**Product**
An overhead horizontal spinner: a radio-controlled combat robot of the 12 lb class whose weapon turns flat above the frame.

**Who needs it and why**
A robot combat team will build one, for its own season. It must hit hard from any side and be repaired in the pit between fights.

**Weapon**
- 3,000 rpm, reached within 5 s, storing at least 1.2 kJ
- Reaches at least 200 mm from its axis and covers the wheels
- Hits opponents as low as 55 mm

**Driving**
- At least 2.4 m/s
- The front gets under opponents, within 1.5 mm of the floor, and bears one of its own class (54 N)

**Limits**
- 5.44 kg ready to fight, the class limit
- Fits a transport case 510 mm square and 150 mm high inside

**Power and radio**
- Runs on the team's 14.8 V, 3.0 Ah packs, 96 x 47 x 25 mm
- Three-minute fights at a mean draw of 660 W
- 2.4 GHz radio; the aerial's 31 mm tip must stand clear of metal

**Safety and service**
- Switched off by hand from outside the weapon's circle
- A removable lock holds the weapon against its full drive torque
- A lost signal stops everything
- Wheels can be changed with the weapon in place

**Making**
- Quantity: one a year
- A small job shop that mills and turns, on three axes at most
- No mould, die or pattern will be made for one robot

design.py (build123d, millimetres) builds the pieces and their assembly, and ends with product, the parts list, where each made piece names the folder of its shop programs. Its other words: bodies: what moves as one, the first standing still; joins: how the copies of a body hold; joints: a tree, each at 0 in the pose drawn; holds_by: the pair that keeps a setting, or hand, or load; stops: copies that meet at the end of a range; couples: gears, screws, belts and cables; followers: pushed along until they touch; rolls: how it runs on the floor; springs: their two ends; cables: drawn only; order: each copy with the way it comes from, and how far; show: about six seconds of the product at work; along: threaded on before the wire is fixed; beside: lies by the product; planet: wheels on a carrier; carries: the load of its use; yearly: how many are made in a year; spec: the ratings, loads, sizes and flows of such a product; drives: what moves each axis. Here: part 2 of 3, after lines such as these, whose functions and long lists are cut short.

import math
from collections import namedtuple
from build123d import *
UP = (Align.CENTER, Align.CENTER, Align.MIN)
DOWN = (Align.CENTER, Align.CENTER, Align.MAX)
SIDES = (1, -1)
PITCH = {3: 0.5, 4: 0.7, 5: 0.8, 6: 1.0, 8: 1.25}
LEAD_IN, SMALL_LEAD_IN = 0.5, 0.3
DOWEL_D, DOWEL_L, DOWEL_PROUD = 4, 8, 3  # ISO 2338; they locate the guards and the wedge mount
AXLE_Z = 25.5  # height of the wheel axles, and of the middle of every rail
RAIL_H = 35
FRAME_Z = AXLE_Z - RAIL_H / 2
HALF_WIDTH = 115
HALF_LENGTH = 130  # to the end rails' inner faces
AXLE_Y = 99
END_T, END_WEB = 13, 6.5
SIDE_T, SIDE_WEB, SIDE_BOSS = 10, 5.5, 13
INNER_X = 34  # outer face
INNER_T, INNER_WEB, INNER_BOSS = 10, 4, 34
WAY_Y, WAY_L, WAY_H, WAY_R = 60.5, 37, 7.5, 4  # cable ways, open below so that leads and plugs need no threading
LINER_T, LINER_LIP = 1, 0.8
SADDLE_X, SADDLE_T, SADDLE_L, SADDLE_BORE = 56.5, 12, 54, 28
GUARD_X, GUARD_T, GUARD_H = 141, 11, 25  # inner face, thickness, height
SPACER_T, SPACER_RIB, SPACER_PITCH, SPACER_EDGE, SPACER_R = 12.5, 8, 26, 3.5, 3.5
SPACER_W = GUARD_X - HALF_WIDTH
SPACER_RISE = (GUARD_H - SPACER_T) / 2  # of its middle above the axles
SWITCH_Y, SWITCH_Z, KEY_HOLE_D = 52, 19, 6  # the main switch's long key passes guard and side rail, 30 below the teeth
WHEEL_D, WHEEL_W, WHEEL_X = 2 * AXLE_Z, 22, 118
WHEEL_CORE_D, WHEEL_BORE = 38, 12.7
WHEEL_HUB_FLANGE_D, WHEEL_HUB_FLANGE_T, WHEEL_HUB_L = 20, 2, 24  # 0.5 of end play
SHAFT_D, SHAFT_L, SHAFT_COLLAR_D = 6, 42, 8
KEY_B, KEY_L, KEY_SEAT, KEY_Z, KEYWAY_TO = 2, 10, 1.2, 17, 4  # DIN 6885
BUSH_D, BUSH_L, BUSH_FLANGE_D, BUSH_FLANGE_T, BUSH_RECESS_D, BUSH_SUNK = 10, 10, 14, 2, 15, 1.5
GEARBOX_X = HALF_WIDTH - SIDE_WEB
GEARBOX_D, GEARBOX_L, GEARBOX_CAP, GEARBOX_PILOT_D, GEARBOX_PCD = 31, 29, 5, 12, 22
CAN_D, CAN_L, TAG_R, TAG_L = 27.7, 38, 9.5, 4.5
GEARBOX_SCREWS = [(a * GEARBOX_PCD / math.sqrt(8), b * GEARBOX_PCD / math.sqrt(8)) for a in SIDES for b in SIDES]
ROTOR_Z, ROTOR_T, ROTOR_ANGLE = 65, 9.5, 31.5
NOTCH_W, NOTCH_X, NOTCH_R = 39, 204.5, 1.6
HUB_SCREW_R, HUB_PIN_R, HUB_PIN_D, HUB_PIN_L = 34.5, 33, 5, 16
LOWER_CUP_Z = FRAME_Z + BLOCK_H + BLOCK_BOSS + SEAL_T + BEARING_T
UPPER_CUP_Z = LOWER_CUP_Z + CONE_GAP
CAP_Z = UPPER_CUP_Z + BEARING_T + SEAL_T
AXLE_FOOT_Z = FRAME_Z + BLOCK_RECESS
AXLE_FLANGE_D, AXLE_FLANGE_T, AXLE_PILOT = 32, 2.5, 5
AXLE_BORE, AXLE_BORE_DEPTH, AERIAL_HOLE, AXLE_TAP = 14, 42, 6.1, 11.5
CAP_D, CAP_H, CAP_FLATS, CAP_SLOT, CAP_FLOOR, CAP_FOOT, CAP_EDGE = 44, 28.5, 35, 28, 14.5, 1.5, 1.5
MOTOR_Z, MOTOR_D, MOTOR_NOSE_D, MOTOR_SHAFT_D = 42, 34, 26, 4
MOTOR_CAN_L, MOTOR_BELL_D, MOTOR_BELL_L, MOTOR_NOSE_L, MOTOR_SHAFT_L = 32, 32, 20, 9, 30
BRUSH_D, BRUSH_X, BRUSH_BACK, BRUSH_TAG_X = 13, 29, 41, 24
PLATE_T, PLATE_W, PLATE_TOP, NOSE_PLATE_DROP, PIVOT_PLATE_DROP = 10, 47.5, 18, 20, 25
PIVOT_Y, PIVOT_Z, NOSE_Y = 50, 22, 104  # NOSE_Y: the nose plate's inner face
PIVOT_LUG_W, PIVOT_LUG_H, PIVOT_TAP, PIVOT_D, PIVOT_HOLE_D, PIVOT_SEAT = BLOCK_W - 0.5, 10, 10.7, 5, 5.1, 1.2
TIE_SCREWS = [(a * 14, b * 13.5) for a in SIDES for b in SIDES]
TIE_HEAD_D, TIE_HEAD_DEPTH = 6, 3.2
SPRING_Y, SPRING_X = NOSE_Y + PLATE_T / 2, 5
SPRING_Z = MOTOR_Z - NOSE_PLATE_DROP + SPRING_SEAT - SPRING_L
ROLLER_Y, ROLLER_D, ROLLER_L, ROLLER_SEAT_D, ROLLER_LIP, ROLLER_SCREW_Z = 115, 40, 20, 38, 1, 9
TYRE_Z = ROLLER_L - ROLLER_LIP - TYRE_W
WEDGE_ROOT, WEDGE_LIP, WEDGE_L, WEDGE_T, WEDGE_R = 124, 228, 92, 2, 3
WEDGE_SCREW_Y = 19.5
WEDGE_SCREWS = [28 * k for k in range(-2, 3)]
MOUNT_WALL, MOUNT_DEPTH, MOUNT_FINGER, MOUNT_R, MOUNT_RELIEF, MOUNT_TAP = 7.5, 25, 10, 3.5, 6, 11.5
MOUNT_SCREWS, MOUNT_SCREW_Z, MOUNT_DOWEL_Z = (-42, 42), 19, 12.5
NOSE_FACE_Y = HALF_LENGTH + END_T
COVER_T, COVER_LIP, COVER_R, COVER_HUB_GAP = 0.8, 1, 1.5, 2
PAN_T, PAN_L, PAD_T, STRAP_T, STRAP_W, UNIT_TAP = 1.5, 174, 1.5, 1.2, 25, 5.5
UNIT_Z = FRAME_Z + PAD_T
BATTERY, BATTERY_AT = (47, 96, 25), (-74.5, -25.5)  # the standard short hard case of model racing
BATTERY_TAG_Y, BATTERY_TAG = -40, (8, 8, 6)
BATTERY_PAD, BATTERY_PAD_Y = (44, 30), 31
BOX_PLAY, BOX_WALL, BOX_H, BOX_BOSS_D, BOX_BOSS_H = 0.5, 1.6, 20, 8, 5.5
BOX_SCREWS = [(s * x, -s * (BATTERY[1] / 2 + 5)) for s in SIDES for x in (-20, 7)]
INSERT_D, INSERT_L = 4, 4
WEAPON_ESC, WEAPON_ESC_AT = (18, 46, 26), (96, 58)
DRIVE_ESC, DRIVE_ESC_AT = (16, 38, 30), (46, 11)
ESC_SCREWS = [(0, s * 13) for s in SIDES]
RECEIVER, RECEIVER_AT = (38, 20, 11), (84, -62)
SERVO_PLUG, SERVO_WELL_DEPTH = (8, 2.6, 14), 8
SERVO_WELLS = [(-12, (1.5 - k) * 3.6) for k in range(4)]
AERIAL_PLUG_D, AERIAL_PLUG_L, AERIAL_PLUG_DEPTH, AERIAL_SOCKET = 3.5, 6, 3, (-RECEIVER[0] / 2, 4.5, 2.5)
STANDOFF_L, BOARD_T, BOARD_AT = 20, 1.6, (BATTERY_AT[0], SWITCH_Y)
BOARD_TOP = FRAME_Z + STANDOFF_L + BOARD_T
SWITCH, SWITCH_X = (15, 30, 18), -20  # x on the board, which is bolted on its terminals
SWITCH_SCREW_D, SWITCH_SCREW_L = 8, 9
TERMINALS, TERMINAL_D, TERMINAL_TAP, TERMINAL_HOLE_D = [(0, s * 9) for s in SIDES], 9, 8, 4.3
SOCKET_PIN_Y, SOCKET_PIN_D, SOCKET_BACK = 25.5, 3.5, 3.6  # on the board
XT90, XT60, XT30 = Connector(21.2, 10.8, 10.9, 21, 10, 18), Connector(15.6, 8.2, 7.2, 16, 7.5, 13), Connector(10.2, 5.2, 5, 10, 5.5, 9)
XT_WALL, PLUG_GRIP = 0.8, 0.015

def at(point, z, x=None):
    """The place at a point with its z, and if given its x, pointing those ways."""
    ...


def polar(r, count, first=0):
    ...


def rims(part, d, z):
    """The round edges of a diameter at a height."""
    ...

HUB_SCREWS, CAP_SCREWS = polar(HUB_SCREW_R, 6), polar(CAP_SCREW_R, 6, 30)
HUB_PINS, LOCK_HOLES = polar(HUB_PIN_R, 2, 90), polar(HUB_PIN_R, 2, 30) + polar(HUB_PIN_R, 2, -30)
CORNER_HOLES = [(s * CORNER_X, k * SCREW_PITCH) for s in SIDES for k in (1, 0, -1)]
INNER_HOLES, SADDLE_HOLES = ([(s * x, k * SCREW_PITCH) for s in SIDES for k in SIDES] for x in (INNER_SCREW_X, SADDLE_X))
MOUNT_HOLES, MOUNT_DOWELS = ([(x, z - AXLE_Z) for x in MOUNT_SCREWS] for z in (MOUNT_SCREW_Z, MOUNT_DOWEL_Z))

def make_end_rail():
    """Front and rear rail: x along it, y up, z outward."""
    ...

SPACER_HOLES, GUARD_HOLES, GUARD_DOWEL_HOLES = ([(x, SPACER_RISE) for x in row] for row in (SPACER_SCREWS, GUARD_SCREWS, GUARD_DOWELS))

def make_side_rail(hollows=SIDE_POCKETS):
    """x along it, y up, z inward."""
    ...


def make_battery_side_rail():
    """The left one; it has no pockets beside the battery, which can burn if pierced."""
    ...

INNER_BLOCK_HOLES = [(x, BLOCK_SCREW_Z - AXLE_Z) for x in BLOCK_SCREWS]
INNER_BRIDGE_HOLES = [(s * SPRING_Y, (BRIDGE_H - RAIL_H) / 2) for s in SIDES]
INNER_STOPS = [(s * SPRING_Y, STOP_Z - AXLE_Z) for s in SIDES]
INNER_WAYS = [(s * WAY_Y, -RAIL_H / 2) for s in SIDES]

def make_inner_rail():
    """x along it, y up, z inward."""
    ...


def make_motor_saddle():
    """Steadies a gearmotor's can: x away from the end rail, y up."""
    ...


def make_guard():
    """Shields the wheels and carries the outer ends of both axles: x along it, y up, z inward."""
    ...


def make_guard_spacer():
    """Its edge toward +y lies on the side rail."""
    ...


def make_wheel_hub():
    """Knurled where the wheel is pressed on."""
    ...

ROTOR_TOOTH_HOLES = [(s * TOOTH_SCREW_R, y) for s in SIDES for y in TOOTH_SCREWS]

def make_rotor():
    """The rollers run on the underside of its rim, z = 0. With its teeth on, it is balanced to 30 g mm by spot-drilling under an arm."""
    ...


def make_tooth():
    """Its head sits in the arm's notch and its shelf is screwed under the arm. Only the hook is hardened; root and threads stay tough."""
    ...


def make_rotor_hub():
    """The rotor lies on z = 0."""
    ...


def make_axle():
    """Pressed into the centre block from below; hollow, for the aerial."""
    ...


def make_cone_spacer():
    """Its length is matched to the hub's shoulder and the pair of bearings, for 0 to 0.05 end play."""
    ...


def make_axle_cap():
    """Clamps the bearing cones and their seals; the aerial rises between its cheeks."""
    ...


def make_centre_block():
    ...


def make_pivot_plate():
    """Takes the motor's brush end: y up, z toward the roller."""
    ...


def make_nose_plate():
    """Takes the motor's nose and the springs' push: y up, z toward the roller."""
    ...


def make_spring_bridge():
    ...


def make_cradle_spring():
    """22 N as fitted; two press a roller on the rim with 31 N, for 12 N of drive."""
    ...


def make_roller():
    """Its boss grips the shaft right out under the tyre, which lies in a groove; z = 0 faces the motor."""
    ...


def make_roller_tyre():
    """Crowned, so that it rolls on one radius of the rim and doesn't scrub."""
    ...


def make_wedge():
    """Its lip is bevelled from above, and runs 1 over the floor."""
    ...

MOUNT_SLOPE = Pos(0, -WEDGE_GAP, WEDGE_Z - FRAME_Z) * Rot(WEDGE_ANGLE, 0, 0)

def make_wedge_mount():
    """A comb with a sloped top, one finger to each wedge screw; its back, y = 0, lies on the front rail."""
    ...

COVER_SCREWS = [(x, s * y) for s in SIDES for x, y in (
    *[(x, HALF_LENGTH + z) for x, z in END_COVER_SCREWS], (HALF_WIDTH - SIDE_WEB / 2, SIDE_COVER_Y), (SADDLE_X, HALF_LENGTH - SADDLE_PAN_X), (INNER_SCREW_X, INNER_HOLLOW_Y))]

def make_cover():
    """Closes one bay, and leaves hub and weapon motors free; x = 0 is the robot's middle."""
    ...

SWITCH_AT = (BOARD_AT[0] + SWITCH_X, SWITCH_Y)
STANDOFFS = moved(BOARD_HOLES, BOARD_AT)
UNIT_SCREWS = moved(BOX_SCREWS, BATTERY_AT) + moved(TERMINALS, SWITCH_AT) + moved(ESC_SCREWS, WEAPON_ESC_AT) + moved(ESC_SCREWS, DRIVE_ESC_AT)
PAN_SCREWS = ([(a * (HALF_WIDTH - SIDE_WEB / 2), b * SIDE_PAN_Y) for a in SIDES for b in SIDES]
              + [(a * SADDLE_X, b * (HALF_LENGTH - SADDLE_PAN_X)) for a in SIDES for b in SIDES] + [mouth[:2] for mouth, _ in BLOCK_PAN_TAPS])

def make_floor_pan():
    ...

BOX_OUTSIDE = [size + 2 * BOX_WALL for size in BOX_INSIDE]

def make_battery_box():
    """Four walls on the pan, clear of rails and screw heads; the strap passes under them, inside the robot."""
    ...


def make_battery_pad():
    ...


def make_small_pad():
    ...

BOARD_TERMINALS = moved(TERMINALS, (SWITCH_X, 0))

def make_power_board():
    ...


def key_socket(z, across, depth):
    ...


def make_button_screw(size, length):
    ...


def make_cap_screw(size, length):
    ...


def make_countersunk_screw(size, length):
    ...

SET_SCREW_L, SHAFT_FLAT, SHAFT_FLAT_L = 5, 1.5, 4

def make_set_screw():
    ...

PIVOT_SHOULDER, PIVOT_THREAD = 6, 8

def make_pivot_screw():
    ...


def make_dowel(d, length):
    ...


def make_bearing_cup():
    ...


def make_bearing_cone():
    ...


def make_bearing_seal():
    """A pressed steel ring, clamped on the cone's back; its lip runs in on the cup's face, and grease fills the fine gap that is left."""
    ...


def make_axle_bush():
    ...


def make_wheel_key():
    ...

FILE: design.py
def make_gearbox():
    """Its face is z = 0; a cap at each end of the ring gear."""
    with BuildPart() as box:
        for z, long in ((0, GEARBOX_CAP), (-GEARBOX_CAP, GEARBOX_L - 2 * GEARBOX_CAP), (GEARBOX_CAP - GEARBOX_L, GEARBOX_CAP)):
            with BuildSketch(Plane.XZ) as ring:
                with Locations((0, z)):
                    Rectangle(GEARBOX_D / 2, long, align=(Align.MIN, Align.MAX))
                chamfer(ring.vertices().group_by(Axis.X)[-1], 0.4)
            revolve(axis=Axis.Z)
        Cylinder(GEARBOX_PILOT_D / 2 - 0.02, 3, align=UP)
        with Locations((0, 0, -10)):
            Cylinder(SHAFT_COLLAR_D / 2 + 0.02, 15, align=UP, mode=Mode.SUBTRACT)
        with Locations(*GEARBOX_SCREWS):
            Cylinder(3 / 2, 6, align=DOWN, mode=Mode.SUBTRACT)
        with Locations(*polar(GEARBOX_D / 2, 4)):  # notches for the case screws
            Cylinder(2, 3, align=DOWN, mode=Mode.SUBTRACT)
    return box.part


def make_drive_motor():
    """A 380 can behind the gearbox, with its vents, rear bearing and two tags."""
    with BuildPart() as motor:
        with Locations((0, 0, -GEARBOX_L)):
            Cylinder(CAN_D / 2, CAN_L, align=DOWN)
        fillet(motor.edges().filter_by(GeomType.CIRCLE), 1)
        with Locations(*[(x, y, -GEARBOX_L - z) for x, y in polar(CAN_D / 2, 4, 45) for z in (5, CAN_L - 5)]):
            Cylinder(1.8, 2.5, mode=Mode.SUBTRACT)
        with Locations((0, 0, -GEARBOX_L - CAN_L)):
            Cylinder(5, 2.5, align=DOWN)
            with Locations(*[(s * TAG_R, 0) for s in SIDES]):
                Box(0.6, 3, TAG_L, align=DOWN)
    return motor.part


def make_gearmotor_shaft():
    with BuildPart() as shaft:
        with Locations((0, 0, -10)):
            Cylinder(SHAFT_COLLAR_D / 2, 10 + WHEEL_X - WHEEL_HUB_FLANGE_T - GEARBOX_X, align=UP)
        Cylinder(SHAFT_D / 2 - 0.015, SHAFT_L, align=UP)
        chamfer(shaft.edges().group_by(Axis.Z)[-1], LEAD_IN)
        with BuildSketch(Plane((SHAFT_D / 2 - KEY_SEAT, 0, KEY_Z), x_dir=(0, 0, 1), z_dir=(1, 0, 0))):
            SlotOverall(KEY_L, KEY_B)
        extrude(amount=KEY_B, mode=Mode.SUBTRACT)
    return shaft.part


def make_suppression_capacitor():
    """A disc between the motor's two tags."""
    with BuildPart() as capacitor:
        Cylinder(3, 2)
        fillet(capacitor.edges().filter_by(GeomType.CIRCLE), 0.8)
        Cylinder(0.3, 2 * TAG_R - 0.6, rotation=(0, 90, 0))
    return capacitor.part


def make_tyre():
    with BuildPart() as tyre:
        Cylinder(WHEEL_D / 2, WHEEL_W, align=UP)
        fillet(tyre.edges().filter_by(GeomType.CIRCLE), 2.5)
        Hole(WHEEL_CORE_D / 2)
    return tyre.part


def make_wheel_centre():
    with BuildPart() as centre:
        Cylinder(WHEEL_CORE_D / 2, WHEEL_W, align=UP)
        with BuildSketch(Plane.XY, Plane.XY.offset(WHEEL_W - 4)):
            Circle(WHEEL_CORE_D / 2 - 2.5)
            Circle(WHEEL_HUB_FLANGE_D / 2, mode=Mode.SUBTRACT)
        extrude(amount=4, mode=Mode.SUBTRACT)
        Hole(WHEEL_BORE / 2)
        chamfer(rims(centre, WHEEL_BORE, 0), LEAD_IN)
    return centre.part


ARMATURE_D = 23


def make_weapon_motor_can():
    """The field ring with its magnets; the motor's shoulder is z = 0."""
    with BuildPart() as can:
        Cylinder(MOTOR_D / 2, MOTOR_CAN_L, align=DOWN)
        chamfer(can.edges().filter_by(GeomType.CIRCLE), 0.5)
        Hole(ARMATURE_D / 2 + 0.4)
    return can.part


def make_weapon_motor_nose():
    with BuildPart() as nose:
        Cylinder(MOTOR_NOSE_D / 2 - 0.02, MOTOR_NOSE_L, align=UP)
        Cylinder(5.5, MOTOR_NOSE_L + 1.2, align=UP)
        chamfer(rims(nose, 11, MOTOR_NOSE_L + 1.2) + rims(nose, MOTOR_NOSE_D - 0.04, MOTOR_NOSE_L), LEAD_IN)
        Hole(MOTOR_SHAFT_D / 2 + 0.01)
        with Locations(*[(x, y, MOTOR_NOSE_L) for x, y in polar(9, 2, 30)]):
            Cylinder(1.5, 4, align=DOWN, mode=Mode.SUBTRACT)
    return nose.part


def make_weapon_motor_bell():
    with BuildPart() as bell:
        with Locations((0, 0, -MOTOR_CAN_L)):
            Cylinder(MOTOR_BELL_D / 2 - 0.02, MOTOR_BELL_L, align=DOWN)
            chamfer(bell.edges().group_by(Axis.Z)[0], LEAD_IN)
            Cylinder(ARMATURE_D / 2, MOTOR_BELL_L - 4, align=DOWN, mode=Mode.SUBTRACT)
        Hole(MOTOR_SHAFT_D / 2 + 0.01)
        with Locations(at((0, 0, -BRUSH_BACK), (1, 0, 0))):
            Hole(BRUSH_D / 2)
    return bell.part


def make_brush_holder():
    """With its slotted cap and its solder tag."""
    with BuildPart() as holder:
        with Locations(at((BRUSH_X, 0, -BRUSH_BACK), (-1, 0, 0))):
            Cylinder(BRUSH_D / 2, BRUSH_X - 10, align=UP)
            chamfer(holder.edges().filter_by(GeomType.CIRCLE), 0.6)
            Cylinder(4, 0.6, align=UP, mode=Mode.SUBTRACT)
            Box(7, 1, 1.6, align=UP, mode=Mode.SUBTRACT)
        with Locations((BRUSH_TAG_X, 0, -BRUSH_BACK)):
            Box(1, BRUSH_D + 7, 4)
    return holder.part


def make_weapon_motor_armature():
    with BuildPart() as armature:
        with Locations((0, 0, MOTOR_SHAFT_L)):
            Cylinder(MOTOR_SHAFT_D / 2 - 0.01, MOTOR_SHAFT_L + MOTOR_CAN_L + MOTOR_BELL_L, align=DOWN)
        chamfer(armature.edges().group_by(Axis.Z)[-1], 0.3)
        with Locations((0, 0, -MOTOR_CAN_L / 2)):
            Cylinder(ARMATURE_D / 2, MOTOR_CAN_L - 2)
        with Locations((0, 0, -BRUSH_BACK)):  # commutator
            Cylinder(6, 12)
        with Locations((SHAFT_FLAT, 0, ROLLER_Y - NOSE_Y + ROLLER_SCREW_Z)):
            Box(1, MOTOR_SHAFT_D, SHAFT_FLAT_L, align=(Align.MIN, Align.CENTER, Align.CENTER), mode=Mode.SUBTRACT)
    return armature.part


def make_way_liner():
    """Edge strip of U section, bent into a cable way."""
    with BuildPart() as liner:
        with BuildSketch(Plane.XY.offset(-LINER_LIP)):
            RectangleRounded(WAY_L + 2 * LINER_T, 2 * (WAY_H + LINER_T), WAY_R + LINER_T)
            RectangleRounded(WAY_L - 2 * LINER_T, 2 * (WAY_H - LINER_T), WAY_R - LINER_T, mode=Mode.SUBTRACT)
        extrude(amount=INNER_WEB + 2 * LINER_LIP)
        with BuildSketch():
            Rectangle(2 * WAY_L, 4 * WAY_H)
            RectangleRounded(WAY_L, 2 * WAY_H, WAY_R, mode=Mode.SUBTRACT)
        extrude(amount=INNER_WEB, mode=Mode.SUBTRACT)
        split(bisect_by=Plane.ZX)
    return liner.part


AERIAL_TUBE_D, AERIAL_TUBE_BORE, AERIAL_TUBE_L = 6, 4, 80  # holds the aerial's 31 mm tip clear above all metal
AERIAL_TUBE_Z = AXLE_FOOT_Z - AXLE_FLANGE_T + AXLE_BORE_DEPTH


def make_aerial_tube():
    with BuildPart() as tube:
        Cylinder(AERIAL_TUBE_D / 2, AERIAL_TUBE_L, align=UP)
        Hole(AERIAL_TUBE_BORE / 2)
    return tube.part


LOCK_D, LOCK_GRIP, LOCK_TIP, LOCK_BALL, LOCK_BALL_OUT = 5, 50, 6, 2, 0.45
LOCK_SHOULDER_D, LOCK_SHOULDER_T, LOCK_TAB_T, LOCK_EYE_D, LOCK_EYE_Z, LOCK_RING_D, LOCK_WIRE = 8, 2, 3, 2.4, 7.3, 22, 1.5


def make_lock_pin():
    """The weapon lock: a detent pin whose shoulder, z = 0, lies on the rotor."""
    with BuildPart() as pin:
        Cylinder(LOCK_D / 2, LOCK_EYE_Z + LOCK_EYE_D, align=UP)
        Box(LOCK_TAB_T, LOCK_D, LOCK_GRIP, mode=Mode.INTERSECT)
        with Locations(at((0, 0, LOCK_EYE_Z), (1, 0, 0))):
            Hole(LOCK_EYE_D / 2)
        Cylinder(LOCK_SHOULDER_D / 2, LOCK_SHOULDER_T, align=UP)
        Cylinder(LOCK_D / 2, LOCK_GRIP + LOCK_TIP, align=DOWN)
        chamfer(pin.edges().group_by(Axis.Z)[0], 0.75)
        with Locations((LOCK_D / 2 + LOCK_BALL_OUT - LOCK_BALL / 2, 0, -LOCK_GRIP - LOCK_BALL / 2)):
            Sphere(LOCK_BALL / 2)
    return pin.part


def make_lock_ring():
    with BuildPart() as ring:
        with Locations(at((0, 0, LOCK_EYE_Z + (LOCK_RING_D - LOCK_WIRE) / 2), (0, 1, 0))):
            Torus((LOCK_RING_D - LOCK_WIRE) / 2, LOCK_WIRE / 2)
    return ring.part


def make_battery():
    """With the capped tags of its two leads."""
    with BuildPart() as pack:
        Box(*BATTERY, align=UP)
        fillet(pack.edges(), 2)
        with Locations(*[(s * XT90.pitch / 2, BATTERY_TAG_Y, BATTERY[2]) for s in SIDES]):
            Box(*BATTERY_TAG, align=UP)
    return pack.part


def make_battery_strap():
    with BuildPart() as strap:
        with BuildSketch(Plane.XZ):
            with Locations((0, BATTERY[2] / 2)):
                RectangleRounded(BOX_OUTSIDE[0] + 2 * STRAP_T, BATTERY[2] + 2 * STRAP_T, STRAP_T)
                Rectangle(BOX_OUTSIDE[0], BATTERY[2], mode=Mode.SUBTRACT)
        extrude(amount=STRAP_W / 2, both=True)
    return strap.part


def make_box_insert():
    with BuildPart() as insert:
        Cylinder(INSERT_D / 2, INSERT_L, align=DOWN)
        Hole(3 / 2)
    return insert.part


def make_controller(size):
    """A case on a tapped foot, finned on top."""
    with BuildPart() as case:
        Box(*size, align=UP)
        fillet(case.edges().filter_by(Axis.Z), 0.5)
        with Locations((0, 0, size[2])):
            with GridLocations(4, 0, 3, 1):
                Box(2.2, size[1] - 12, 4, align=DOWN, mode=Mode.SUBTRACT)
        with Locations(*ESC_SCREWS):
            Cylinder(3 / 2, UNIT_TAP, align=UP, mode=Mode.SUBTRACT)
    return case.part


AERIAL_PLUG = at(AERIAL_SOCKET, (-1, 0, 0))


def make_receiver():
    with BuildPart() as case:
        Box(*RECEIVER, align=UP)
        fillet(case.edges().filter_by(Axis.Z), 1.5)
        with Locations(*[(x, y, RECEIVER[2]) for x, y in SERVO_WELLS]):
            Box(SERVO_PLUG[0] - 2 * PLUG_GRIP, SERVO_PLUG[1] - 2 * PLUG_GRIP, SERVO_WELL_DEPTH, align=DOWN, mode=Mode.SUBTRACT)
        with Locations(AERIAL_PLUG):
            Hole(AERIAL_PLUG_D / 2 - PLUG_GRIP, AERIAL_PLUG_DEPTH)
    return case.part


def make_servo_plug():
    with BuildPart() as plug:
        Box(*SERVO_PLUG, align=UP)
    return plug.part


def make_aerial_plug():
    with BuildPart() as plug:
        Cylinder(AERIAL_PLUG_D / 2, AERIAL_PLUG_L, align=UP)
        Cylinder(AERIAL_PLUG_D / 2, AERIAL_PLUG_DEPTH, align=DOWN)
    return plug.part


SWITCH_SCREW = at((-SWITCH[0] / 2, 0, SWITCH_Z - FRAME_Z), (-1, 0, 0))


def make_main_switch():
    """Its screw clamps a copper bridge on the two terminals, so no blow opens or shuts it."""
    with BuildPart() as body:
        Box(*SWITCH, align=UP)
        fillet(body.edges().filter_by(Axis.Z), 1.5)
        with Locations(*TERMINALS):
            Cylinder(TERMINAL_D / 2, STANDOFF_L, align=UP)
            Cylinder(3 / 2, UNIT_TAP, align=UP, mode=Mode.SUBTRACT)
        with Locations(*[(x, y, STANDOFF_L) for x, y in TERMINALS]):
            Cylinder(4 / 2, TERMINAL_TAP, align=DOWN, mode=Mode.SUBTRACT)
        with Locations(SWITCH_SCREW):
            Hole(SWITCH_SCREW_D / 2, SWITCH_SCREW_L)
    return body.part


def make_main_switch_screw():
    with BuildPart() as screw:
        Cylinder(SWITCH_SCREW_D / 2, SWITCH_SCREW_L, align=DOWN)
        key_socket(0, 4, 4)
    return screw.part


def make_standoff():
    with BuildPart() as standoff:
        with BuildSketch():
            RegularPolygon(5.5 / 2, 6, major_radius=False)
            Circle(3 / 2, mode=Mode.SUBTRACT)
        extrude(amount=STANDOFF_L)
    return standoff.part


def connector_outline(kind, wall=0):
    """Two cut corners key it; they are at the minus pole, toward -y."""
    with BuildSketch() as plan:
        Rectangle(kind.thick - 2 * wall, kind.wide - 2 * wall)
        chamfer(plan.vertices().group_by(Axis.Y)[0], 0.3 * kind.thick - 0.6 * wall)
    return plan.sketch


def make_socket(kind, angled=False):
    """An angled one lies on a board, toward -x, with its pins bent down through it."""
    with BuildPart() as socket:
        extrude(connector_outline(kind), amount=kind.long)
        extrude(connector_outline(kind, XT_WALL).moved(Pos(0, 0, kind.long)), amount=-kind.depth, mode=Mode.SUBTRACT)
        if angled:
            with Locations(*[(0, s * kind.pitch / 2) for s in SIDES]):
                Cylinder(SOCKET_PIN_D / 2, SOCKET_BACK, align=DOWN)
            with Locations(*[at((SOCKET_PIN_D, s * kind.pitch / 2, -SOCKET_BACK), (-1, 0, 0)) for s in SIDES]):
                Cylinder(SOCKET_PIN_D / 2 + 0.05, SOCKET_PIN_D + kind.thick / 2 + BOARD_T + 1, align=UP)
    return socket.part


def make_plug(kind):
    with BuildPart() as plug:
        extrude(connector_outline(kind), amount=kind.plug)
        extrude(connector_outline(kind, XT_WALL - PLUG_GRIP), amount=-kind.depth)
    return plug.part


# Places. Most pieces come in pairs, half a turn apart about the rotor's axis.
TURNS = [Rot(0, 0, 0), Rot(0, 0, 180)]


def pair(*places):
    return [turn * place for turn in TURNS for place in places]


def on(frames, points, z, way=1):
    """Screws whose heads bear at height z of each frame, and look along its z, or against it."""
    return [frame * at((x, y, z), (0, 0, way)) for frame in frames for x, y in points]


END_RAILS = pair(at((0, -HALF_LENGTH, AXLE_Z), (0, -1, 0), (1, 0, 0)))  # front, rear
SIDE_RAILS, INNER_RAILS, GUARDS = (pair(at((x, 0, AXLE_Z), (-1, 0, 0), (0, -1, 0))) for x in (HALF_WIDTH, INNER_X, GUARD_X + GUARD_T))  # right, left
CORNERS = [(1, -1), (1, 1), (-1, 1), (-1, -1)]
WHEELS = ["right front wheel", "right rear wheel", "left rear wheel", "left front wheel"]
GEARMOTORS = [at((a * GEARBOX_X, b * AXLE_Y, AXLE_Z), (a, 0, 0), (0, 0, 1)) for a, b in CORNERS]
SADDLES = [at((a * SADDLE_X + b * SADDLE_T / 2, b * HALF_LENGTH, AXLE_Z), (-b, 0, 0), (0, -b, 0)) for a, b in CORNERS]
MOTORS = pair(at((0, -NOSE_Y, MOTOR_Z), (0, -1, 0), (1, 0, 0)))  # front, rear
PIVOT_PLATES = [place * Pos(0, 0, PIVOT_Y - PLATE_T / 2 - NOSE_Y) for place in MOTORS]
ROLLERS = [place * Pos(0, 0, ROLLER_Y - NOSE_Y) for place in MOTORS]
SPRINGS = pair(*[Pos(s * SPRING_X, -SPRING_Y, SPRING_Z) for s in SIDES])
BEARINGS = [at((0, 0, LOWER_CUP_Z), (0, 0, -1)), Pos(0, 0, UPPER_CUP_Z)]
ROTOR = Pos(0, 0, ROTOR_Z) * Rot(0, 0, ROTOR_ANGLE)
MOUNT = Pos(0, -NOSE_FACE_Y, FRAME_Z)
WEDGE = MOUNT * MOUNT_SLOPE
FLOOR = [Location()]
FRAME_TOP = FRAME_Z + RAIL_H
BOARD_PLACE, SWITCH_PLACE = Pos(*BOARD_AT, BOARD_TOP), Pos(*SWITCH_AT, FRAME_Z)
BATTERY_PLACE, RECEIVER_PLACE = Pos(*BATTERY_AT, UNIT_Z), Pos(*RECEIVER_AT, UNIT_Z)
WEAPON_ESC_PLACE, DRIVE_ESC_PLACE = Pos(*WEAPON_ESC_AT, FRAME_Z), Pos(*DRIVE_ESC_AT, FRAME_Z)
SERVO_PLUGS = on([RECEIVER_PLACE], SERVO_WELLS[:3], RECEIVER[2] - SERVO_WELL_DEPTH)
LOCK = at((-10, 165, LOCK_SHOULDER_D / 2), (1, 0, 0), (0, 1, 0))

# Every socket lies flat; its z looks at its plug, and its y toward the plus pole.
ABOVE, BELOW = (0, 0, 1), (0, 0, -1)
BATTERY_SOCKET = BOARD_PLACE * at((0, SOCKET_PIN_Y - SOCKET_BACK, XT90.thick / 2), (0, -1, 0), ABOVE)
WEAPON_INLET = WEAPON_ESC_PLACE * at((-WEAPON_ESC[0] / 2, -9, 5.5), (-1, 0, 0), BELOW)
WEAPON_OUTLETS = [WEAPON_ESC_PLACE * place for place in (at((0, -WEAPON_ESC[1] / 2, 20), (0, -1, 0), ABOVE), at((-WEAPON_ESC[0] / 2, 10, 5.5), (-1, 0, 0), ABOVE))]
DRIVE_INLET = DRIVE_ESC_PLACE * at((0, -DRIVE_ESC[1] / 2, 4.5), (0, -1, 0), BELOW)
DRIVE_OUTLETS = [DRIVE_ESC_PLACE * at((0, b * DRIVE_ESC[1] / 2, 22 + 4 * a), (0, b, 0), (0, 0, -b)) for a, b in CORNERS]


def plugged(socket, kind):
    return socket * Pos(0, 0, kind.long)


if __name__ == "__main__":
    end_rail, side_rail, inner_rail, saddle = make_end_rail(), make_side_rail(), make_inner_rail(), make_motor_saddle()
    guard, guard_spacer, wheel_hub, tooth = make_guard(), make_guard_spacer(), make_wheel_hub(), make_tooth()
    pivot_plate, nose_plate, bridge, spring = make_pivot_plate(), make_nose_plate(), make_spring_bridge(), make_cradle_spring()
    roller, roller_tyre, battery_pad, cover = make_roller(), make_roller_tyre(), make_battery_pad(), make_cover()
    gearbox, drive_motor, gearmotor_shaft, capacitor = make_gearbox(), make_drive_motor(), make_gearmotor_shaft(), make_suppression_capacitor()
    tyre, wheel_centre, wheel_key, bush = make_tyre(), make_wheel_centre(), make_wheel_key(), make_axle_bush()
    can, nose, bell = make_weapon_motor_can(), make_weapon_motor_nose(), make_weapon_motor_bell()
    brush_holder, armature = make_brush_holder(), make_weapon_motor_armature()
    cup, cone, seal, liner = make_bearing_cup(), make_bearing_cone(), make_bearing_seal(), make_way_liner()
    dowel, hub_pin, insert = make_dowel(DOWEL_D, DOWEL_L), make_dowel(HUB_PIN_D, HUB_PIN_L), make_box_insert()
    m5x14, m5x20, m5x10, m4x14, m4x8, m3x6 = (make_button_screw(*size) for size in ((5, 14), (5, 20), (5, 10), (4, 14), (4, 8), (3, 6)))
    m6x20, m3x65, m4x20, m3x10 = make_cap_screw(6, 20), make_cap_screw(3, 65), make_countersunk_screw(4, 20), make_countersunk_screw(3, 10)
    set_screw, pivot_screw, standoff, servo_plug = make_set_screw(), make_pivot_screw(), make_standoff(), make_servo_plug()
    xt60_socket, xt30_socket = make_socket(XT60), make_socket(XT30)
    xt90_plug, xt60_plug, xt30_plug = make_plug(XT90), make_plug(XT60), make_plug(XT30)

    assembly = Compound(children=[
        Pos(0, 0, FRAME_Z) * make_centre_block(),  # Centre block-1
        *[place * inner_rail for place in INNER_RAILS],  # Inner rail
        *[place * end_rail for place in END_RAILS],  # End rail
        SIDE_RAILS[0] * side_rail,  # Side rail-1
        SIDE_RAILS[1] * make_battery_side_rail(),  # Battery side rail-1
        *[place * saddle for place in SADDLES],  # Motor saddle
        *[place * guard for place in GUARDS],  # Guard
        *[place * guard_spacer for place in pair(Pos(HALF_WIDTH + SPACER_W / 2, 0, AXLE_Z + SPACER_RISE - SPACER_T / 2) * Rot(0, 0, 90))],  # Guard spacer
        *[place * m5x14 for place in on(INNER_RAILS, INNER_BLOCK_HOLES, 0, -1)],  # Block screw, thread lock
        *[place * m5x14 for place in on(END_RAILS, CORNER_HOLES, END_WEB)],  # Corner screw, thread lock
        *[place * m5x14 for place in on(END_RAILS, INNER_HOLES, END_T)],  # Rail screw, thread lock
        *[place * m5x20 for place in on(END_RAILS, SADDLE_HOLES, END_T)],  # Saddle screw, thread lock
        *[place * m5x14 for place in on(SIDE_RAILS, SPACER_HOLES, SIDE_WEB)],  # Spacer screw, thread lock
        *[place * dowel for place in on(SIDE_RAILS, GUARD_DOWEL_HOLES, -DOWEL_PROUD)],  # Spacer dowel
        *[place * m5x20 for place in on(GUARDS, GUARD_HOLES, 0, -1)],  # Guard screw, thread lock
        *[place * dowel for place in on(GUARDS, GUARD_DOWEL_HOLES, GUARD_T + DOWEL_PROUD, -1)],  # Guard dowel
        *[rail * Pos(x, y, 0) * liner for rail in INNER_RAILS for x, y in INNER_WAYS],  # Way liner
        *[place * cover for place in pair(Pos(0, 0, FRAME_TOP))],  # Cover
        *[place * m3x6 for place in on(TURNS, COVER_SCREWS, FRAME_TOP + COVER_T)],  # Cover screw, nylon patch
        *[place * dowel for place in on(END_RAILS[:1], MOUNT_DOWELS, END_T + DOWEL_PROUD, -1)],  # Mount dowel
        MOUNT * make_wedge_mount(),  # Wedge mount-1
        *[place * m5x14 for place in on(END_RAILS[:1], MOUNT_HOLES, END_T + MOUNT_WALL)],  # Mount screw, thread lock
        WEDGE * make_wedge(),  # Wedge-1
        *[place * m5x10 for place in on([WEDGE], [(x, -WEDGE_SCREW_Y) for x in WEDGE_SCREWS], WEDGE_T)],  # Wedge screw, thread lock

        *[place * gearbox for place in GEARMOTORS],  # Gearbox
        *[place * drive_motor for place in GEARMOTORS],  # Drive motor
        *[place * gearmotor_shaft for place in GEARMOTORS],  # Gearmotor shaft
        *[place * Pos(0, 0, 0.8 - GEARBOX_L - CAN_L - TAG_L) * capacitor for place in GEARMOTORS],  # Suppression capacitor
        *[place * m3x10 for place in on(GEARMOTORS, GEARBOX_SCREWS, SIDE_WEB)],  # Gearbox screw, thread lock
        *[place * at((SHAFT_D / 2 - KEY_SEAT, 0, KEY_Z), (1, 0, 0), (0, 0, 1)) * wheel_key for place in GEARMOTORS],  # Wheel key
        *[place * Pos(0, 0, WHEEL_X - WHEEL_HUB_FLANGE_T - GEARBOX_X) * wheel_hub for place in GEARMOTORS],  # Wheel hub
        *[place * Pos(0, 0, WHEEL_X - GEARBOX_X) * wheel_centre for place in GEARMOTORS],  # Wheel centre
        *[place * Pos(0, 0, WHEEL_X - GEARBOX_X) * tyre for place in GEARMOTORS],  # Tyre
        *[place * bush for place in on(GEARMOTORS, [(0, 0)], GUARD_X + BUSH_SUNK - GEARBOX_X, -1)],  # Axle bush

        *[place * bridge for place in pair(Pos(0, -SPRING_Y, FRAME_Z))],  # Spring bridge
        *[place * m5x20 for place in on(INNER_RAILS, INNER_BRIDGE_HOLES, 0, -1)],  # Bridge screw, thread lock
        *[place * spring for place in SPRINGS],  # Cradle spring
        *[place * pivot_plate for place in PIVOT_PLATES],  # Pivot plate
        *[place * nose_plate for place in MOTORS],  # Nose plate
        *[place * m3x65 for place in on(MOTORS, TIE_SCREWS, PLATE_T - TIE_HEAD_DEPTH)],  # Tie screw, thread lock
        *[place * pivot_screw for place in pair(*[at((s * (PIVOT_LUG_W / 2 - PIVOT_SEAT), -PIVOT_Y, PIVOT_Z), (s, 0, 0)) for s in SIDES])],  # Pivot screw, thread lock
        *[place * m4x14 for place in on(INNER_RAILS, INNER_STOPS, 0, -1)],  # Stop screw, thread lock
        *[place * can for place in MOTORS],  # Weapon motor can
        *[place * nose for place in MOTORS],  # Weapon motor nose
        *[place * bell for place in MOTORS],  # Weapon motor bell
        *[place * turn * brush_holder for place in MOTORS for turn in TURNS],  # Brush holder
        *[place * armature for place in MOTORS],  # Weapon motor armature
        *[place * roller for place in ROLLERS],  # Roller
        *[place * Pos(0, 0, TYRE_Z) * roller_tyre for place in ROLLERS],  # Roller tyre
        *[place * at((SHAFT_FLAT + SET_SCREW_L, 0, ROLLER_SCREW_Z), (1, 0, 0)) * set_screw for place in ROLLERS],  # Roller screw, thread lock

        Pos(0, 0, AXLE_FOOT_Z) * make_axle(),  # Axle-1
        *[place * cone for place in BEARINGS],  # Bearing cone
        *[place * cup for place in BEARINGS],  # Bearing cup
        *[place * seal for place in BEARINGS],  # Bearing seal

        Pos(0, 0, LOWER_CUP_Z) * make_cone_spacer(),  # Cone spacer-1
        Pos(0, 0, CAP_Z) * make_axle_cap(),  # Axle cap-1
        *[place * m4x20 for place in on(FLOOR, CAP_SCREWS, CAP_Z + CAP_FLOOR)],  # Axle screw, thread lock
        Pos(0, 0, AERIAL_TUBE_Z) * make_aerial_tube(),  # Aerial tube-1
        ROTOR * make_rotor_hub(),  # Rotor hub-1
        ROTOR * make_rotor(),  # Rotor-1
        *[place * m6x20 for place in on([ROTOR], HUB_SCREWS, ROTOR_T)],  # Hub screw, thread lock
        *[place * hub_pin for place in on([ROTOR], HUB_PINS, -HUB_PIN_L / 2)],  # Hub pin
        *[ROTOR * place * tooth for place in pair(Pos(NOTCH_X, 0, 0))],  # Tooth
        *[place * m5x20 for place in on([ROTOR], ROTOR_TOOTH_HOLES, ROTOR_T)],  # Tooth screw, thread lock
        LOCK * make_lock_pin(),  # Weapon lock pin-1
        LOCK * make_lock_ring(),  # Weapon lock ring-1

        Pos(0, 0, FRAME_Z - PAN_T) * make_floor_pan(),  # Floor pan-1
        *[place * m3x6 for place in on(FLOOR, PAN_SCREWS, FRAME_Z - PAN_T, -1)],  # Pan screw, nylon patch
        *[place * m3x6 for place in on(FLOOR, UNIT_SCREWS, FRAME_Z - PAN_T, -1)],  # Unit screw, nylon patch
        BATTERY_PLACE * Pos(0, 0, -PAD_T) * make_battery_box(),  # Battery box-1
        *[place * insert for place in on([BATTERY_PLACE], BOX_SCREWS, BOX_BOSS_H - PAD_T)],  # Box insert
        *[BATTERY_PLACE * Pos(0, s * BATTERY_PAD_Y, -PAD_T) * battery_pad for s in SIDES],  # Battery pad
        BATTERY_PLACE * make_battery(),  # Battery-1
        BATTERY_PLACE * make_battery_strap(),  # Battery strap-1
        SWITCH_PLACE * make_main_switch(),  # Main switch-1
        SWITCH_PLACE * SWITCH_SCREW * make_main_switch_screw(),  # Main switch screw-1
        *[place * standoff for place in on(FLOOR, STANDOFFS, FRAME_Z)],  # Standoff
        *[place * m3x6 for place in on(FLOOR, STANDOFFS, FRAME_Z - PAN_T, -1) + on(FLOOR, STANDOFFS, BOARD_TOP)],  # Board screw, nylon patch
        *[place * m4x8 for place in on([BOARD_PLACE], BOARD_TERMINALS, 0)],  # Terminal screw, nylon patch
        BOARD_PLACE * Pos(0, 0, -BOARD_T) * make_power_board(),  # Power board-1
        BATTERY_SOCKET * make_socket(XT90, angled=True),  # Battery socket-1
        plugged(BATTERY_SOCKET, XT90) * xt90_plug,  # Battery plug-1
        WEAPON_ESC_PLACE * make_controller(WEAPON_ESC),  # Weapon controller-1
        WEAPON_INLET * make_socket(XT90),  # Weapon supply socket-1
        plugged(WEAPON_INLET, XT90) * xt90_plug,  # Weapon supply plug-1
        *[place * xt60_socket for place in WEAPON_OUTLETS],  # Weapon motor socket
        *[plugged(place, XT60) * xt60_plug for place in WEAPON_OUTLETS],  # Weapon motor plug
        DRIVE_ESC_PLACE * make_controller(DRIVE_ESC),  # Drive controller-1
        DRIVE_INLET * xt60_socket,  # Drive supply socket-1
        plugged(DRIVE_INLET, XT60) * xt60_plug,  # Drive supply plug-1
        *[place * xt30_socket for place in DRIVE_OUTLETS],  # Drive motor socket
        *[plugged(place, XT30) * xt30_plug for place in DRIVE_OUTLETS],  # Drive motor plug
        RECEIVER_PLACE * Pos(0, 0, -PAD_T) * make_small_pad(),  # Small pad-1
        RECEIVER_PLACE * make_receiver(),  # Receiver-1
        *[place * servo_plug for place in SERVO_PLUGS],  # Servo plug
        RECEIVER_PLACE * AERIAL_PLUG * make_aerial_plug(),  # Aerial plug-1
    ])


# Every screw is locked; those in polycarbonate or on terminals have a dry patch, since the liquid would craze the one and insulate the other.
LOCKS = {**{f"{name} screw": ", thread lock" for name in "Block Corner Rail Saddle Spacer Guard Mount Wedge Gearbox Bridge Tie Pivot Stop Roller Axle Hub Tooth".split()},
         **{f"{name} screw": ", nylon patch" for name in "Pan Cover Unit Board Terminal".split()}}


def full_name(piece):
    return piece + LOCKS.get(piece, "")


def copies(piece, *numbers):
    return [f"{full_name(piece)}-{n}" for n in numbers]


def share(piece, each, k):
    """The k-th lot, from 0, of so many copies."""
    return copies(piece, *range(each * k + 1, each * (k + 1) + 1))


def made(material, finish="aluminium", **more):
    return {"material": material, "finish": finish, **more}


def bought(name, material, finish, grams, **more):
    return {"bought": name, "material": material, "finish": finish, "grams": grams, **more}


def screw(name, finish="blackened steel"):
    return {"bought": name, "finish": finish}


def tapped_foot(points):
    return [{"male": False, "d": 3, "pitch": PITCH[3], "from": [x, y, 0], "to": [x, y, UNIT_TAP]} for x, y in points]


def switch_thread(male, mouth):
    return {"male": male, "d": SWITCH_SCREW_D, "pitch": PITCH[SWITCH_SCREW_D], "from": tuple(mouth.position), "to": tuple((mouth * Pos(0, 0, -SWITCH_SCREW_L)).position)}


def put(names, way=None, travel=40, **more):
    return {"put": names, **({"from": list(way), "travel": travel} if way else {}), **more}


AL, HARD_AL = "aluminium 6061-T6", "aluminium 7075-T6"
GEARMOTOR = "planetary gear motor 31 mm, brushed 380 motor, 16:1, 14.8 V, 1000 rpm, 0.25 N m, 1 N m and 8 A stalled"
WEAPON_MOTOR = "brushed cobalt motor 05 size with suppression capacitors, 14.8 V, 270 W, 18000 rpm, 0.14 N m, 0.28 N m at 40 A peak"
WHEEL = "solid wheel 51 x 22, bore 12.7, grey rubber tread on a polypropylene centre"
BEARING = "taper roller bearing 32005, 25 x 47 x 15"
MAIN_SWITCH = "screw-action main switch, 140 A for 3 minutes, 4 mm hexagon key, M4 terminals: isolator and emergency stop"
LOCK_PIN = "detent pin 5 x 50 with ring, stainless, 12 kN double shear"

MADE = {
    "Rotor": made(HARD_AL), "Rotor hub": made(HARD_AL),
    "Tooth": made("alloy steel 42CrMo4", "steel"),
    "Axle": made(HARD_AL), "Cone spacer": made(HARD_AL), "Centre block": made(HARD_AL),
    **{name: made(AL) for name in ("Inner rail", "End rail", "Side rail", "Battery side rail", "Motor saddle", "Guard", "Guard spacer", "Wedge mount",
                                   "Wheel hub", "Spring bridge", "Pivot plate", "Nose plate", "Roller", "Axle cap")},
    "Wedge": made(HARD_AL),
    "Roller tyre": made("TPU", "dark grey rubber"),  # 90 Shore A; it takes up some 8 W, which the roller's shell sheds
    "Cradle spring": made("spring steel", "steel"),
    "Floor pan": made("PC", "clear"), "Cover": made("PC", "clear"),
    "Battery box": made("PA12", "dark grey plastic"),
    **{name: made("foam", "black foam") for name in ("Battery pad", "Small pad")},
    "Power board": made("FR4", "black plastic"),
}

BOUGHT = {
    **{name: screw("ISO7380 M5x14") for name in ("Block screw", "Corner screw", "Rail screw", "Spacer screw", "Mount screw")},
    **{name: screw("ISO7380 M5x20") for name in ("Saddle screw", "Guard screw", "Bridge screw", "Tooth screw")},
    **{name: screw("ISO7380 M3x6") for name in ("Pan screw", "Unit screw", "Board screw")},
    **{name: screw("ISO2338 4x8", "steel") for name in ("Spacer dowel", "Guard dowel", "Mount dowel")},
    "Wedge screw": screw("ISO7380 M5x10"), "Stop screw": screw("ISO7380 M4x14"), "Terminal screw": screw("ISO7380 M4x8"),
    "Cover screw": screw("ISO7380 M3x6", "stainless steel"), "Box insert": screw("INSERT M3x4", "brass"),
    "Hub screw": screw("ISO4762 M6x20"), "Tie screw": screw("ISO4762 M3x65", "stainless steel"),
    "Axle screw": screw("ISO10642 M4x20"), "Gearbox screw": screw("ISO10642 M3x10"), "Roller screw": screw("ISO4026 M3x5"),
    "Pivot screw": bought("shoulder screw 5 x 6, M4, 12.9", "alloy steel 12.9", "steel", 3.4,
                          threads=[{"male": True, "d": 4, "pitch": 0.7, "from": [0, 0, -2], "to": [0, 0, -PIVOT_THREAD]}]),
    "Hub pin": screw("ISO2338 5x16", "steel"),
    "Weapon lock pin": bought(LOCK_PIN, "stainless steel 304", "stainless steel", 10),
    "Weapon lock ring": bought(LOCK_PIN, "stainless steel 304", "stainless steel", 0.9),
    "Bearing cup": bought(BEARING, "bearing steel 100Cr6", "ground steel", 36),
    "Bearing cone": bought(BEARING, "bearing steel 100Cr6", "ground steel", 74),
    "Bearing seal": bought("Nilos sealing ring 32005 XAV, 25 x 46 x 0.3", "galvanised steel DX51D", "zinc steel", 3.9),
    "Axle bush": bought("flanged sintered bush 6 x 10 x 10, flange 14 x 2", "sintered bronze SINT-A50, oil-soaked", "bronze", 4.3),
    "Wheel key": bought("parallel key DIN6885 A 2 x 2 x 10, steel C45", "steel C45", "bright steel", 0.3),
    "Gearbox": bought(GEARMOTOR, "steel and aluminium", "aluminium", 55,
                      threads=[{"male": False, "d": 3, "pitch": 0.5, "from": [x, y, 0], "to": [x, y, -6]} for x, y in GEARBOX_SCREWS]),
    "Drive motor": bought(GEARMOTOR, "zinc steel", "zinc steel", 70),
    "Gearmotor shaft": bought(GEARMOTOR, "steel C45", "steel", 14),
    "Suppression capacitor": bought("ceramic disc suppression capacitor 100 nF 50 V", "ceramic", "#d0702c plastic", 0.2),
    "Tyre": bought(WHEEL, "TPE", "#a4abb8 rubber", 19),
    "Wheel centre": bought(WHEEL, "PP", "#b4bac4 plastic", 16),
    "Weapon motor can": bought(WEAPON_MOTOR, "steel and cobalt magnets", "#34489c paint", 85),
    "Weapon motor nose": bought(WEAPON_MOTOR, "aluminium", "gold anodised", 12),
    "Weapon motor bell": bought(WEAPON_MOTOR, "aluminium", "gold anodised", 20),
    "Brush holder": bought(WEAPON_MOTOR, "bakelite and brass", "black plastic", 4),
    "Weapon motor armature": bought(WEAPON_MOTOR, "steel and copper", "steel", 70),
    "Way liner": bought("rubber edge strip, U section for a 4 mm panel, 48 long", "rubber", "black rubber", 0.4),
    "Aerial tube": bought("nylon tube 6 x 4, 80 long", "PA6", "clear", 1.4),
    "Battery": bought("lithium polymer battery pack 4S, 14.8 V, 3.0 Ah, 75 C, short hard case 96 x 47 x 25", "lithium polymer cells in an ABS case", "#3a3634 plastic", 250),
    "Battery strap": bought("hook and loop strap 25 x 200, with buckle", "nylon webbing", "black fabric", 4, flexible=True),
    "Main switch": bought(MAIN_SWITCH, "PA6 and copper", "white plastic", 20, threads=tapped_foot(TERMINALS) + [
        {"male": False, "d": 4, "pitch": PITCH[4], "from": [x, y, STANDOFF_L], "to": [x, y, STANDOFF_L - TERMINAL_TAP]} for x, y in TERMINALS] + [switch_thread(False, SWITCH_SCREW)]),
    "Main switch screw": bought(MAIN_SWITCH, "steel C45", "blackened steel", 3, threads=[switch_thread(True, Location())]),
    "Weapon controller": bought("brushed motor speed controller 14.8 V, 80 A, with brake, current limit, stall cut-out, low-voltage cut-off and 5 V receiver supply",
                                "aluminium and FR4", "dark grey paint", 40, threads=tapped_foot(ESC_SCREWS)),
    "Drive controller": bought("two-channel reversing brushed motor speed controller 14.8 V, 2 x 20 A, with brake, current limit and low-voltage cut-off",
                               "aluminium and FR4", "dark grey paint", 28, threads=tapped_foot(ESC_SCREWS)),
    "Receiver": bought("radio receiver 2.4 GHz, 4 channels, 5 V, with fail-safe and plug-in coaxial aerial", "ABS", "black plastic", 8),
    "Standoff": bought("hexagon standoff M3 x 20, female-female, 5.5 across flats, aluminium", AL, "aluminium", 1.1,
                       threads=[{"male": False, "d": 3, "pitch": 0.5, "from": [0, 0, z], "to": [0, 0, STANDOFF_L / 2]} for z in (0, STANDOFF_L)]),
    "Battery socket": bought("XT90PW angled board connector, male, 90 A, 120 A peak", "PA6", "black plastic", 8),
    "Weapon supply socket": bought("XT90 connector, male, 90 A, 120 A peak", "PA6", "black plastic", 7),
    **{name: bought("XT90 cable plug, female, 90 A, 120 A peak", "PA6", "black plastic", 7.5) for name in ("Battery plug", "Weapon supply plug")},
    **{name: bought("XT60 connector, male, 60 A", "PA6", "black plastic", 3.5) for name in ("Weapon motor socket", "Drive supply socket")},
    **{name: bought("XT60 cable plug, female, 60 A", "PA6", "black plastic", 3.5) for name in ("Weapon motor plug", "Drive supply plug")},
    "Drive motor socket": bought("XT30 connector, male, 15 A, 30 A peak", "PA6", "black plastic", 0.9),
    "Drive motor plug": bought("XT30 cable plug, female, 15 A, 30 A peak", "PA6", "black plastic", 0.9),
    "Servo plug": bought("servo plug, 3 poles at 2.54", "PA6", "black plastic", 0.3),
    "Aerial plug": bought("MMCX coaxial plug", "brass", "brass", 0.4),
}

ENDS = ["front", "rear"]
SIDE_RAIL_NAMES = ["Side rail-1", "Battery side rail-1"]  # right, left
WHEEL_PARTS = ("Gearmotor shaft", "Wheel key", "Wheel hub", "Wheel centre", "Tyre")
CRADLE_PARTS = (("Pivot plate", 1), ("Nose plate", 1), ("Tie screw", 4), ("Pivot screw", 2), ("Weapon motor can", 1), ("Weapon motor nose", 1), ("Weapon motor bell", 1), ("Brush holder", 2))
ROLLER_PARTS = ("Weapon motor armature", "Roller", "Roller tyre", "Roller screw")
MOTOR_SOCKETS = {"Weapon motor": WEAPON_OUTLETS, "Drive motor": DRIVE_OUTLETS}
CONNECTIONS = [("Battery", 1, "Power board-1"), *[(f"{unit} supply", 1, f"{unit} controller-1") for unit in ("Weapon", "Drive")],
               *[(piece, n + 1, piece.replace("motor", "controller-1")) for piece, sockets in MOTOR_SOCKETS.items() for n in range(len(sockets))]]
WEDGE_UP = tuple(Plane(WEDGE).z_dir)


def cradle_steps(k):
    n, out = k + 1, (0, -SIDES[k], 0)
    motor = [f"Weapon motor {part}-{n}" for part in ("can", "nose", "bell", "armature")] + share("Brush holder", 2, k)
    return [{"group": f"{ENDS[k]} roller", "steps": [put([f"Roller-{n}"]), put([f"Roller tyre-{n}"], out, 15)]},
            {"group": f"{ENDS[k]} cradle", "steps": [
                put([f"Pivot plate-{n}"]), put(motor, out, 15), put([f"Nose plate-{n}"], out), put(share("Tie screw", 4, k), out, 70),
                put([f"@{ENDS[k]} roller"], out, 25), put(copies("Roller screw", n), (SIDES[k], 0, 0), 25)]},
            put(share("Cradle spring", 2, k), ABOVE, 20), put([f"@{ENDS[k]} cradle"], ABOVE, 60),
            *[put(copies("Pivot screw", 2 * k + j + 1), (SIDES[j] * SIDES[k], 0, 0), 20) for j in (0, 1)]]


def end_steps(k):
    out, inward = (0, -SIDES[k], 0), (0, SIDES[k], 0)
    saddles = [n for n, (_, b) in enumerate(CORNERS, 1) if b == -SIDES[k]]
    return [{"group": f"{ENDS[k]} end", "steps": [put([f"End rail-{k + 1}"]), put(copies("Motor saddle", *saddles), inward, 20), put(share("Saddle screw", 4, k), out, 25)]},
            put([f"@{ENDS[k]} end"], out, 70), put(share("Rail screw", 4, k), out, 20)]


def plug_step(piece, n, socket):
    return put([f"{piece} plug-{n}"], tuple(Plane(socket).z_dir), 11)


def side_steps(k):
    n, out, inward, both = k + 1, (SIDES[k], 0, 0), (-SIDES[k], 0, 0), (2 * k + 1, 2 * k + 2)
    wheels = [{"group": WHEELS[w - 1], "steps": [put([f"Wheel hub-{w}"]), put([f"Wheel centre-{w}", f"Tyre-{w}"], out, 30)]} for w in both]
    return [*wheels,
            {"group": f"guard {n}", "steps": [put([f"Guard-{n}"]), put(copies("Axle bush", *both) + copies("Guard dowel", *both), inward, 15)]},
            {"group": f"side {n}", "steps": [
                put([SIDE_RAIL_NAMES[k]]), put(copies("Spacer dowel", *both), out, 10), put([f"Guard spacer-{n}"], out, 20), put(share("Spacer screw", 4, k), inward, 20),
                *[put([f"Gearbox-{w}", f"Drive motor-{w}", f"Gearmotor shaft-{w}"], inward, 50) for w in both],
                put(share("Gearbox screw", 8, k), out, 15), put(copies("Suppression capacitor", *both), inward, 10),
                put(copies("Wheel key", *both), ABOVE, 5), *[put([f"@{WHEELS[w - 1]}"], out) for w in both],
                put([f"@guard {n}"], out, 20), put(share("Guard screw", 2, k), out, 25)]},
            put([f"@side {n}"], out, 100)]


ORDER = [
    put(["Centre block-1"]), put(["Axle-1"], BELOW, 70),
    *[step for k, s in enumerate(SIDES) for step in (
        put([f"Inner rail-{k + 1}"], (s, 0, 0), 20), put(share("Block screw", 7, k), (s, 0, 0), 20), put(share("Way liner", 2, k), BELOW, 10))],
    put(copies("Spring bridge", 1, 2), BELOW, 20),
    *[put(share("Bridge screw", 2, k), (s, 0, 0), 25) for k, s in enumerate(SIDES)],
    *cradle_steps(0), *cradle_steps(1), *[put(share("Stop screw", 2, k), (s, 0, 0), 20) for k, s in enumerate(SIDES)],
    *end_steps(0), *end_steps(1), *side_steps(0), *side_steps(1),
    *[put(share("Corner screw", 6, k), (0, -s, 0), 25) for k, s in enumerate(SIDES)],
    put(copies("Mount dowel", 1, 2), (0, -1, 0), 10), put(["Wedge mount-1"], (0, -1, 0), 20), put(share("Mount screw", len(MOUNT_SCREWS), 0), (0, -1, 0)),
    put(["Wedge-1"], WEDGE_UP, 20), put(share("Wedge screw", 5, 0), WEDGE_UP, 15),

    put(["Bearing seal-1"], ABOVE, 50), put(["Bearing cone-1"], ABOVE, 50), put(["Cone spacer-1"], ABOVE),
    {"group": "hub", "steps": [put(["Rotor hub-1"]), put(["Bearing cup-1"], BELOW, 20), put(["Bearing cup-2", *share("Hub pin", 2, 0)], ABOVE, 20)]},
    put(["@hub"], ABOVE, 50), put(["Bearing cone-2"], ABOVE, 25), put(["Bearing seal-2"], ABOVE, 15),
    put(["Axle cap-1"], ABOVE, 20), put(share("Axle screw", 6, 0), ABOVE), put(["Aerial tube-1"], ABOVE, 50),

    # The pan is wired on the bench; in the frame, only the motors, the aerial and the battery are plugged in.
    {"group": "board", "steps": [put(["Power board-1"]), put(["Battery socket-1"], ABOVE, 10)]},
    {"group": "box", "steps": [put(["Battery box-1"]), put(share("Box insert", 4, 0), ABOVE, 25)]},
    {"group": "weapon controller", "steps": [
        put(["Weapon controller-1"]), put(["Weapon supply socket-1", "Weapon motor socket-2"], (-1, 0, 0), 10), put(["Weapon motor socket-1"], (0, -1, 0), 10)]},
    {"group": "drive controller", "steps": [
        put(["Drive controller-1"]), put(["Drive supply socket-1", *copies("Drive motor socket", 1, 4)], (0, -1, 0), 10), put(copies("Drive motor socket", 2, 3), (0, 1, 0), 10)]},
    {"group": "pan", "steps": [
        put(["Floor pan-1"]), put([*share("Standoff", 2, 0), *share("Battery pad", 2, 0), "Small pad-1"], ABOVE, 10), put(["Main switch-1", "Main switch screw-1"], ABOVE, 10),
        *[put([f"@{group}"], ABOVE, 10) for group in ("box", "weapon controller", "drive controller")],
        put(share("Unit screw", len(UNIT_SCREWS), 0) + share("Board screw", 2, 0), BELOW, 10),
        put(["@board"], ABOVE, 20), put(share("Board screw", 2, 1) + share("Terminal screw", 2, 0), ABOVE, 15),
        plug_step("Weapon supply", 1, WEAPON_INLET), plug_step("Drive supply", 1, DRIVE_INLET),
        put(["Battery-1", "Receiver-1"], ABOVE), put(["Battery strap-1"], in_place="threaded"), put(share("Servo plug", 3, 0), ABOVE, 10)]},
    put(["@pan"], BELOW, 50), put(share("Pan screw", len(PAN_SCREWS), 0), BELOW, 10),
    *[plug_step(piece, n, socket) for piece, sockets in MOTOR_SOCKETS.items() for n, socket in reversed(list(enumerate(sockets, 1)))],
    put(["Aerial plug-1"], (-1, 0, 0), 5), plug_step("Battery", 1, BATTERY_SOCKET),
    put(share("Cover", 2, 0), ABOVE, 95), put(share("Cover screw", 2 * len(COVER_SCREWS), 0), ABOVE, 10),

    {"group": "rotor", "steps": [put(["Rotor-1"]), put(share("Tooth", 2, 0), BELOW, 20), put(share("Tooth screw", 8, 0), ABOVE, 25)]},
    put(["@rotor"], ABOVE, 75), put(share("Hub screw", 6, 0), ABOVE, 25), put(["Weapon lock pin-1", "Weapon lock ring-1"], ABOVE, 10),
]


def lead(d, finish, *corners, start="frame"):
    """A wire through its corners, each rounded to 3.4 diameters; it starts on the body named and lies in the frame."""
    points = [Vector(corner) for corner in corners]
    ways = [(b - a).normalized() for a, b in zip(points, points[1:])]
    through = [(start, points[0], ways[0])]
    for point, before, after in zip(points[1:], ways, ways[1:]):
        back = 3.4 * d * math.tan(math.radians(before.get_angle(after)) / 2)
        through += [("frame", point - before * back, before), ("frame", point + after * back, after)]
    through.append(("frame", points[-1], ways[-1]))
    return {"d": d, "finish": finish, "through": [[body, [round(v, 2) for v in point], [round(v, 3) for v in way]] for body, point, way in through]}


def to_plug(socket, kind, pole, run):
    """The last straight run into a plug; the pole is 1 for plus, -1 for minus."""
    return [(socket * Pos(0, pole * kind.pitch / 2, kind.long + kind.plug + back)).position for back in (run, 0)]


def from_pad(spot, z):
    """Down from a hole in the board."""
    return [(BOARD_AT[0] + spot[0], BOARD_AT[1] + spot[1], level) for level in (BOARD_TOP - BOARD_T, z)]


def from_brush(k, side):
    """From a weapon motor's lower tags down to the pan, and out through the right cable way; side 1 is the right brush."""
    b, z = -SIDES[k], FRAME_Z + AWG13 / 2 + 0.1
    if side > 0:
        return (BRUSH_TAG_X, b * BRUSH_Y, BRUSH_TAG_Z), (18.8, b * BRUSH_Y, 25.5), (26.5, b * BRUSH_Y, z)
    return (-BRUSH_TAG_X, b * BRUSH_Y, BRUSH_TAG_Z), (-14, b * 67.5, z)


def gearmotor_lead(k, pole):
    """Plus is the upper tag. The right leads stay high; the left ones cross the robot on the pan."""
    (a, b), floor = CORNERS[k], FRAME_Z + AWG18 / 2 + 0.1
    x = a * (GEARBOX_X - GEARBOX_L - CAN_L - TAG_L / 2 - 0.4 - 1.2 * a * pole)
    tag, (last, end) = (x, b * (AXLE_Y - 1.5), AXLE_Z + pole * TAG_R), to_plug(DRIVE_OUTLETS[k], XT30, pole, 12)
    if a > 0:
        return lead(AWG18, POLES[pole], tag, (x, b * 82, last.Z), last, end)
    y = b * (74 - 1.25 * pole)
    return lead(AWG18, POLES[pole], tag, (x, y, floor), (end.X, y, floor), (end.X, y, end.Z), end)


RED, BLACK, GREY = "#d8463c rubber", "black rubber", "grey plastic"
POLES = {1: RED, -1: BLACK}
AWG12, AWG13, AWG14, AWG18, SERVO_LEAD, COAX = 4.4, 4, 3.5, 2.2, 1.5, 1.2  # over the silicone
BRUSH_Y, BRUSH_TAG_Z = NOSE_Y - BRUSH_BACK, MOTOR_Z - 9.5
BATTERY_LEAD_Y, BATTERY_LEAD_Z = BATTERY_AT[1] + BATTERY_TAG_Y + BATTERY_TAG[1] / 2, UNIT_Z + BATTERY[2] + STRAP_T + AWG12 / 2 + 0.1
SERVO_ENDS = [(place * Pos(0, 0, SERVO_PLUG[2])).position for place in SERVO_PLUGS]
SERVO_Z = FRAME_Z + DRIVE_ESC[2] + SERVO_LEAD / 2
AERIAL_END = (RECEIVER_PLACE * AERIAL_PLUG * Pos(0, 0, AERIAL_PLUG_L)).position
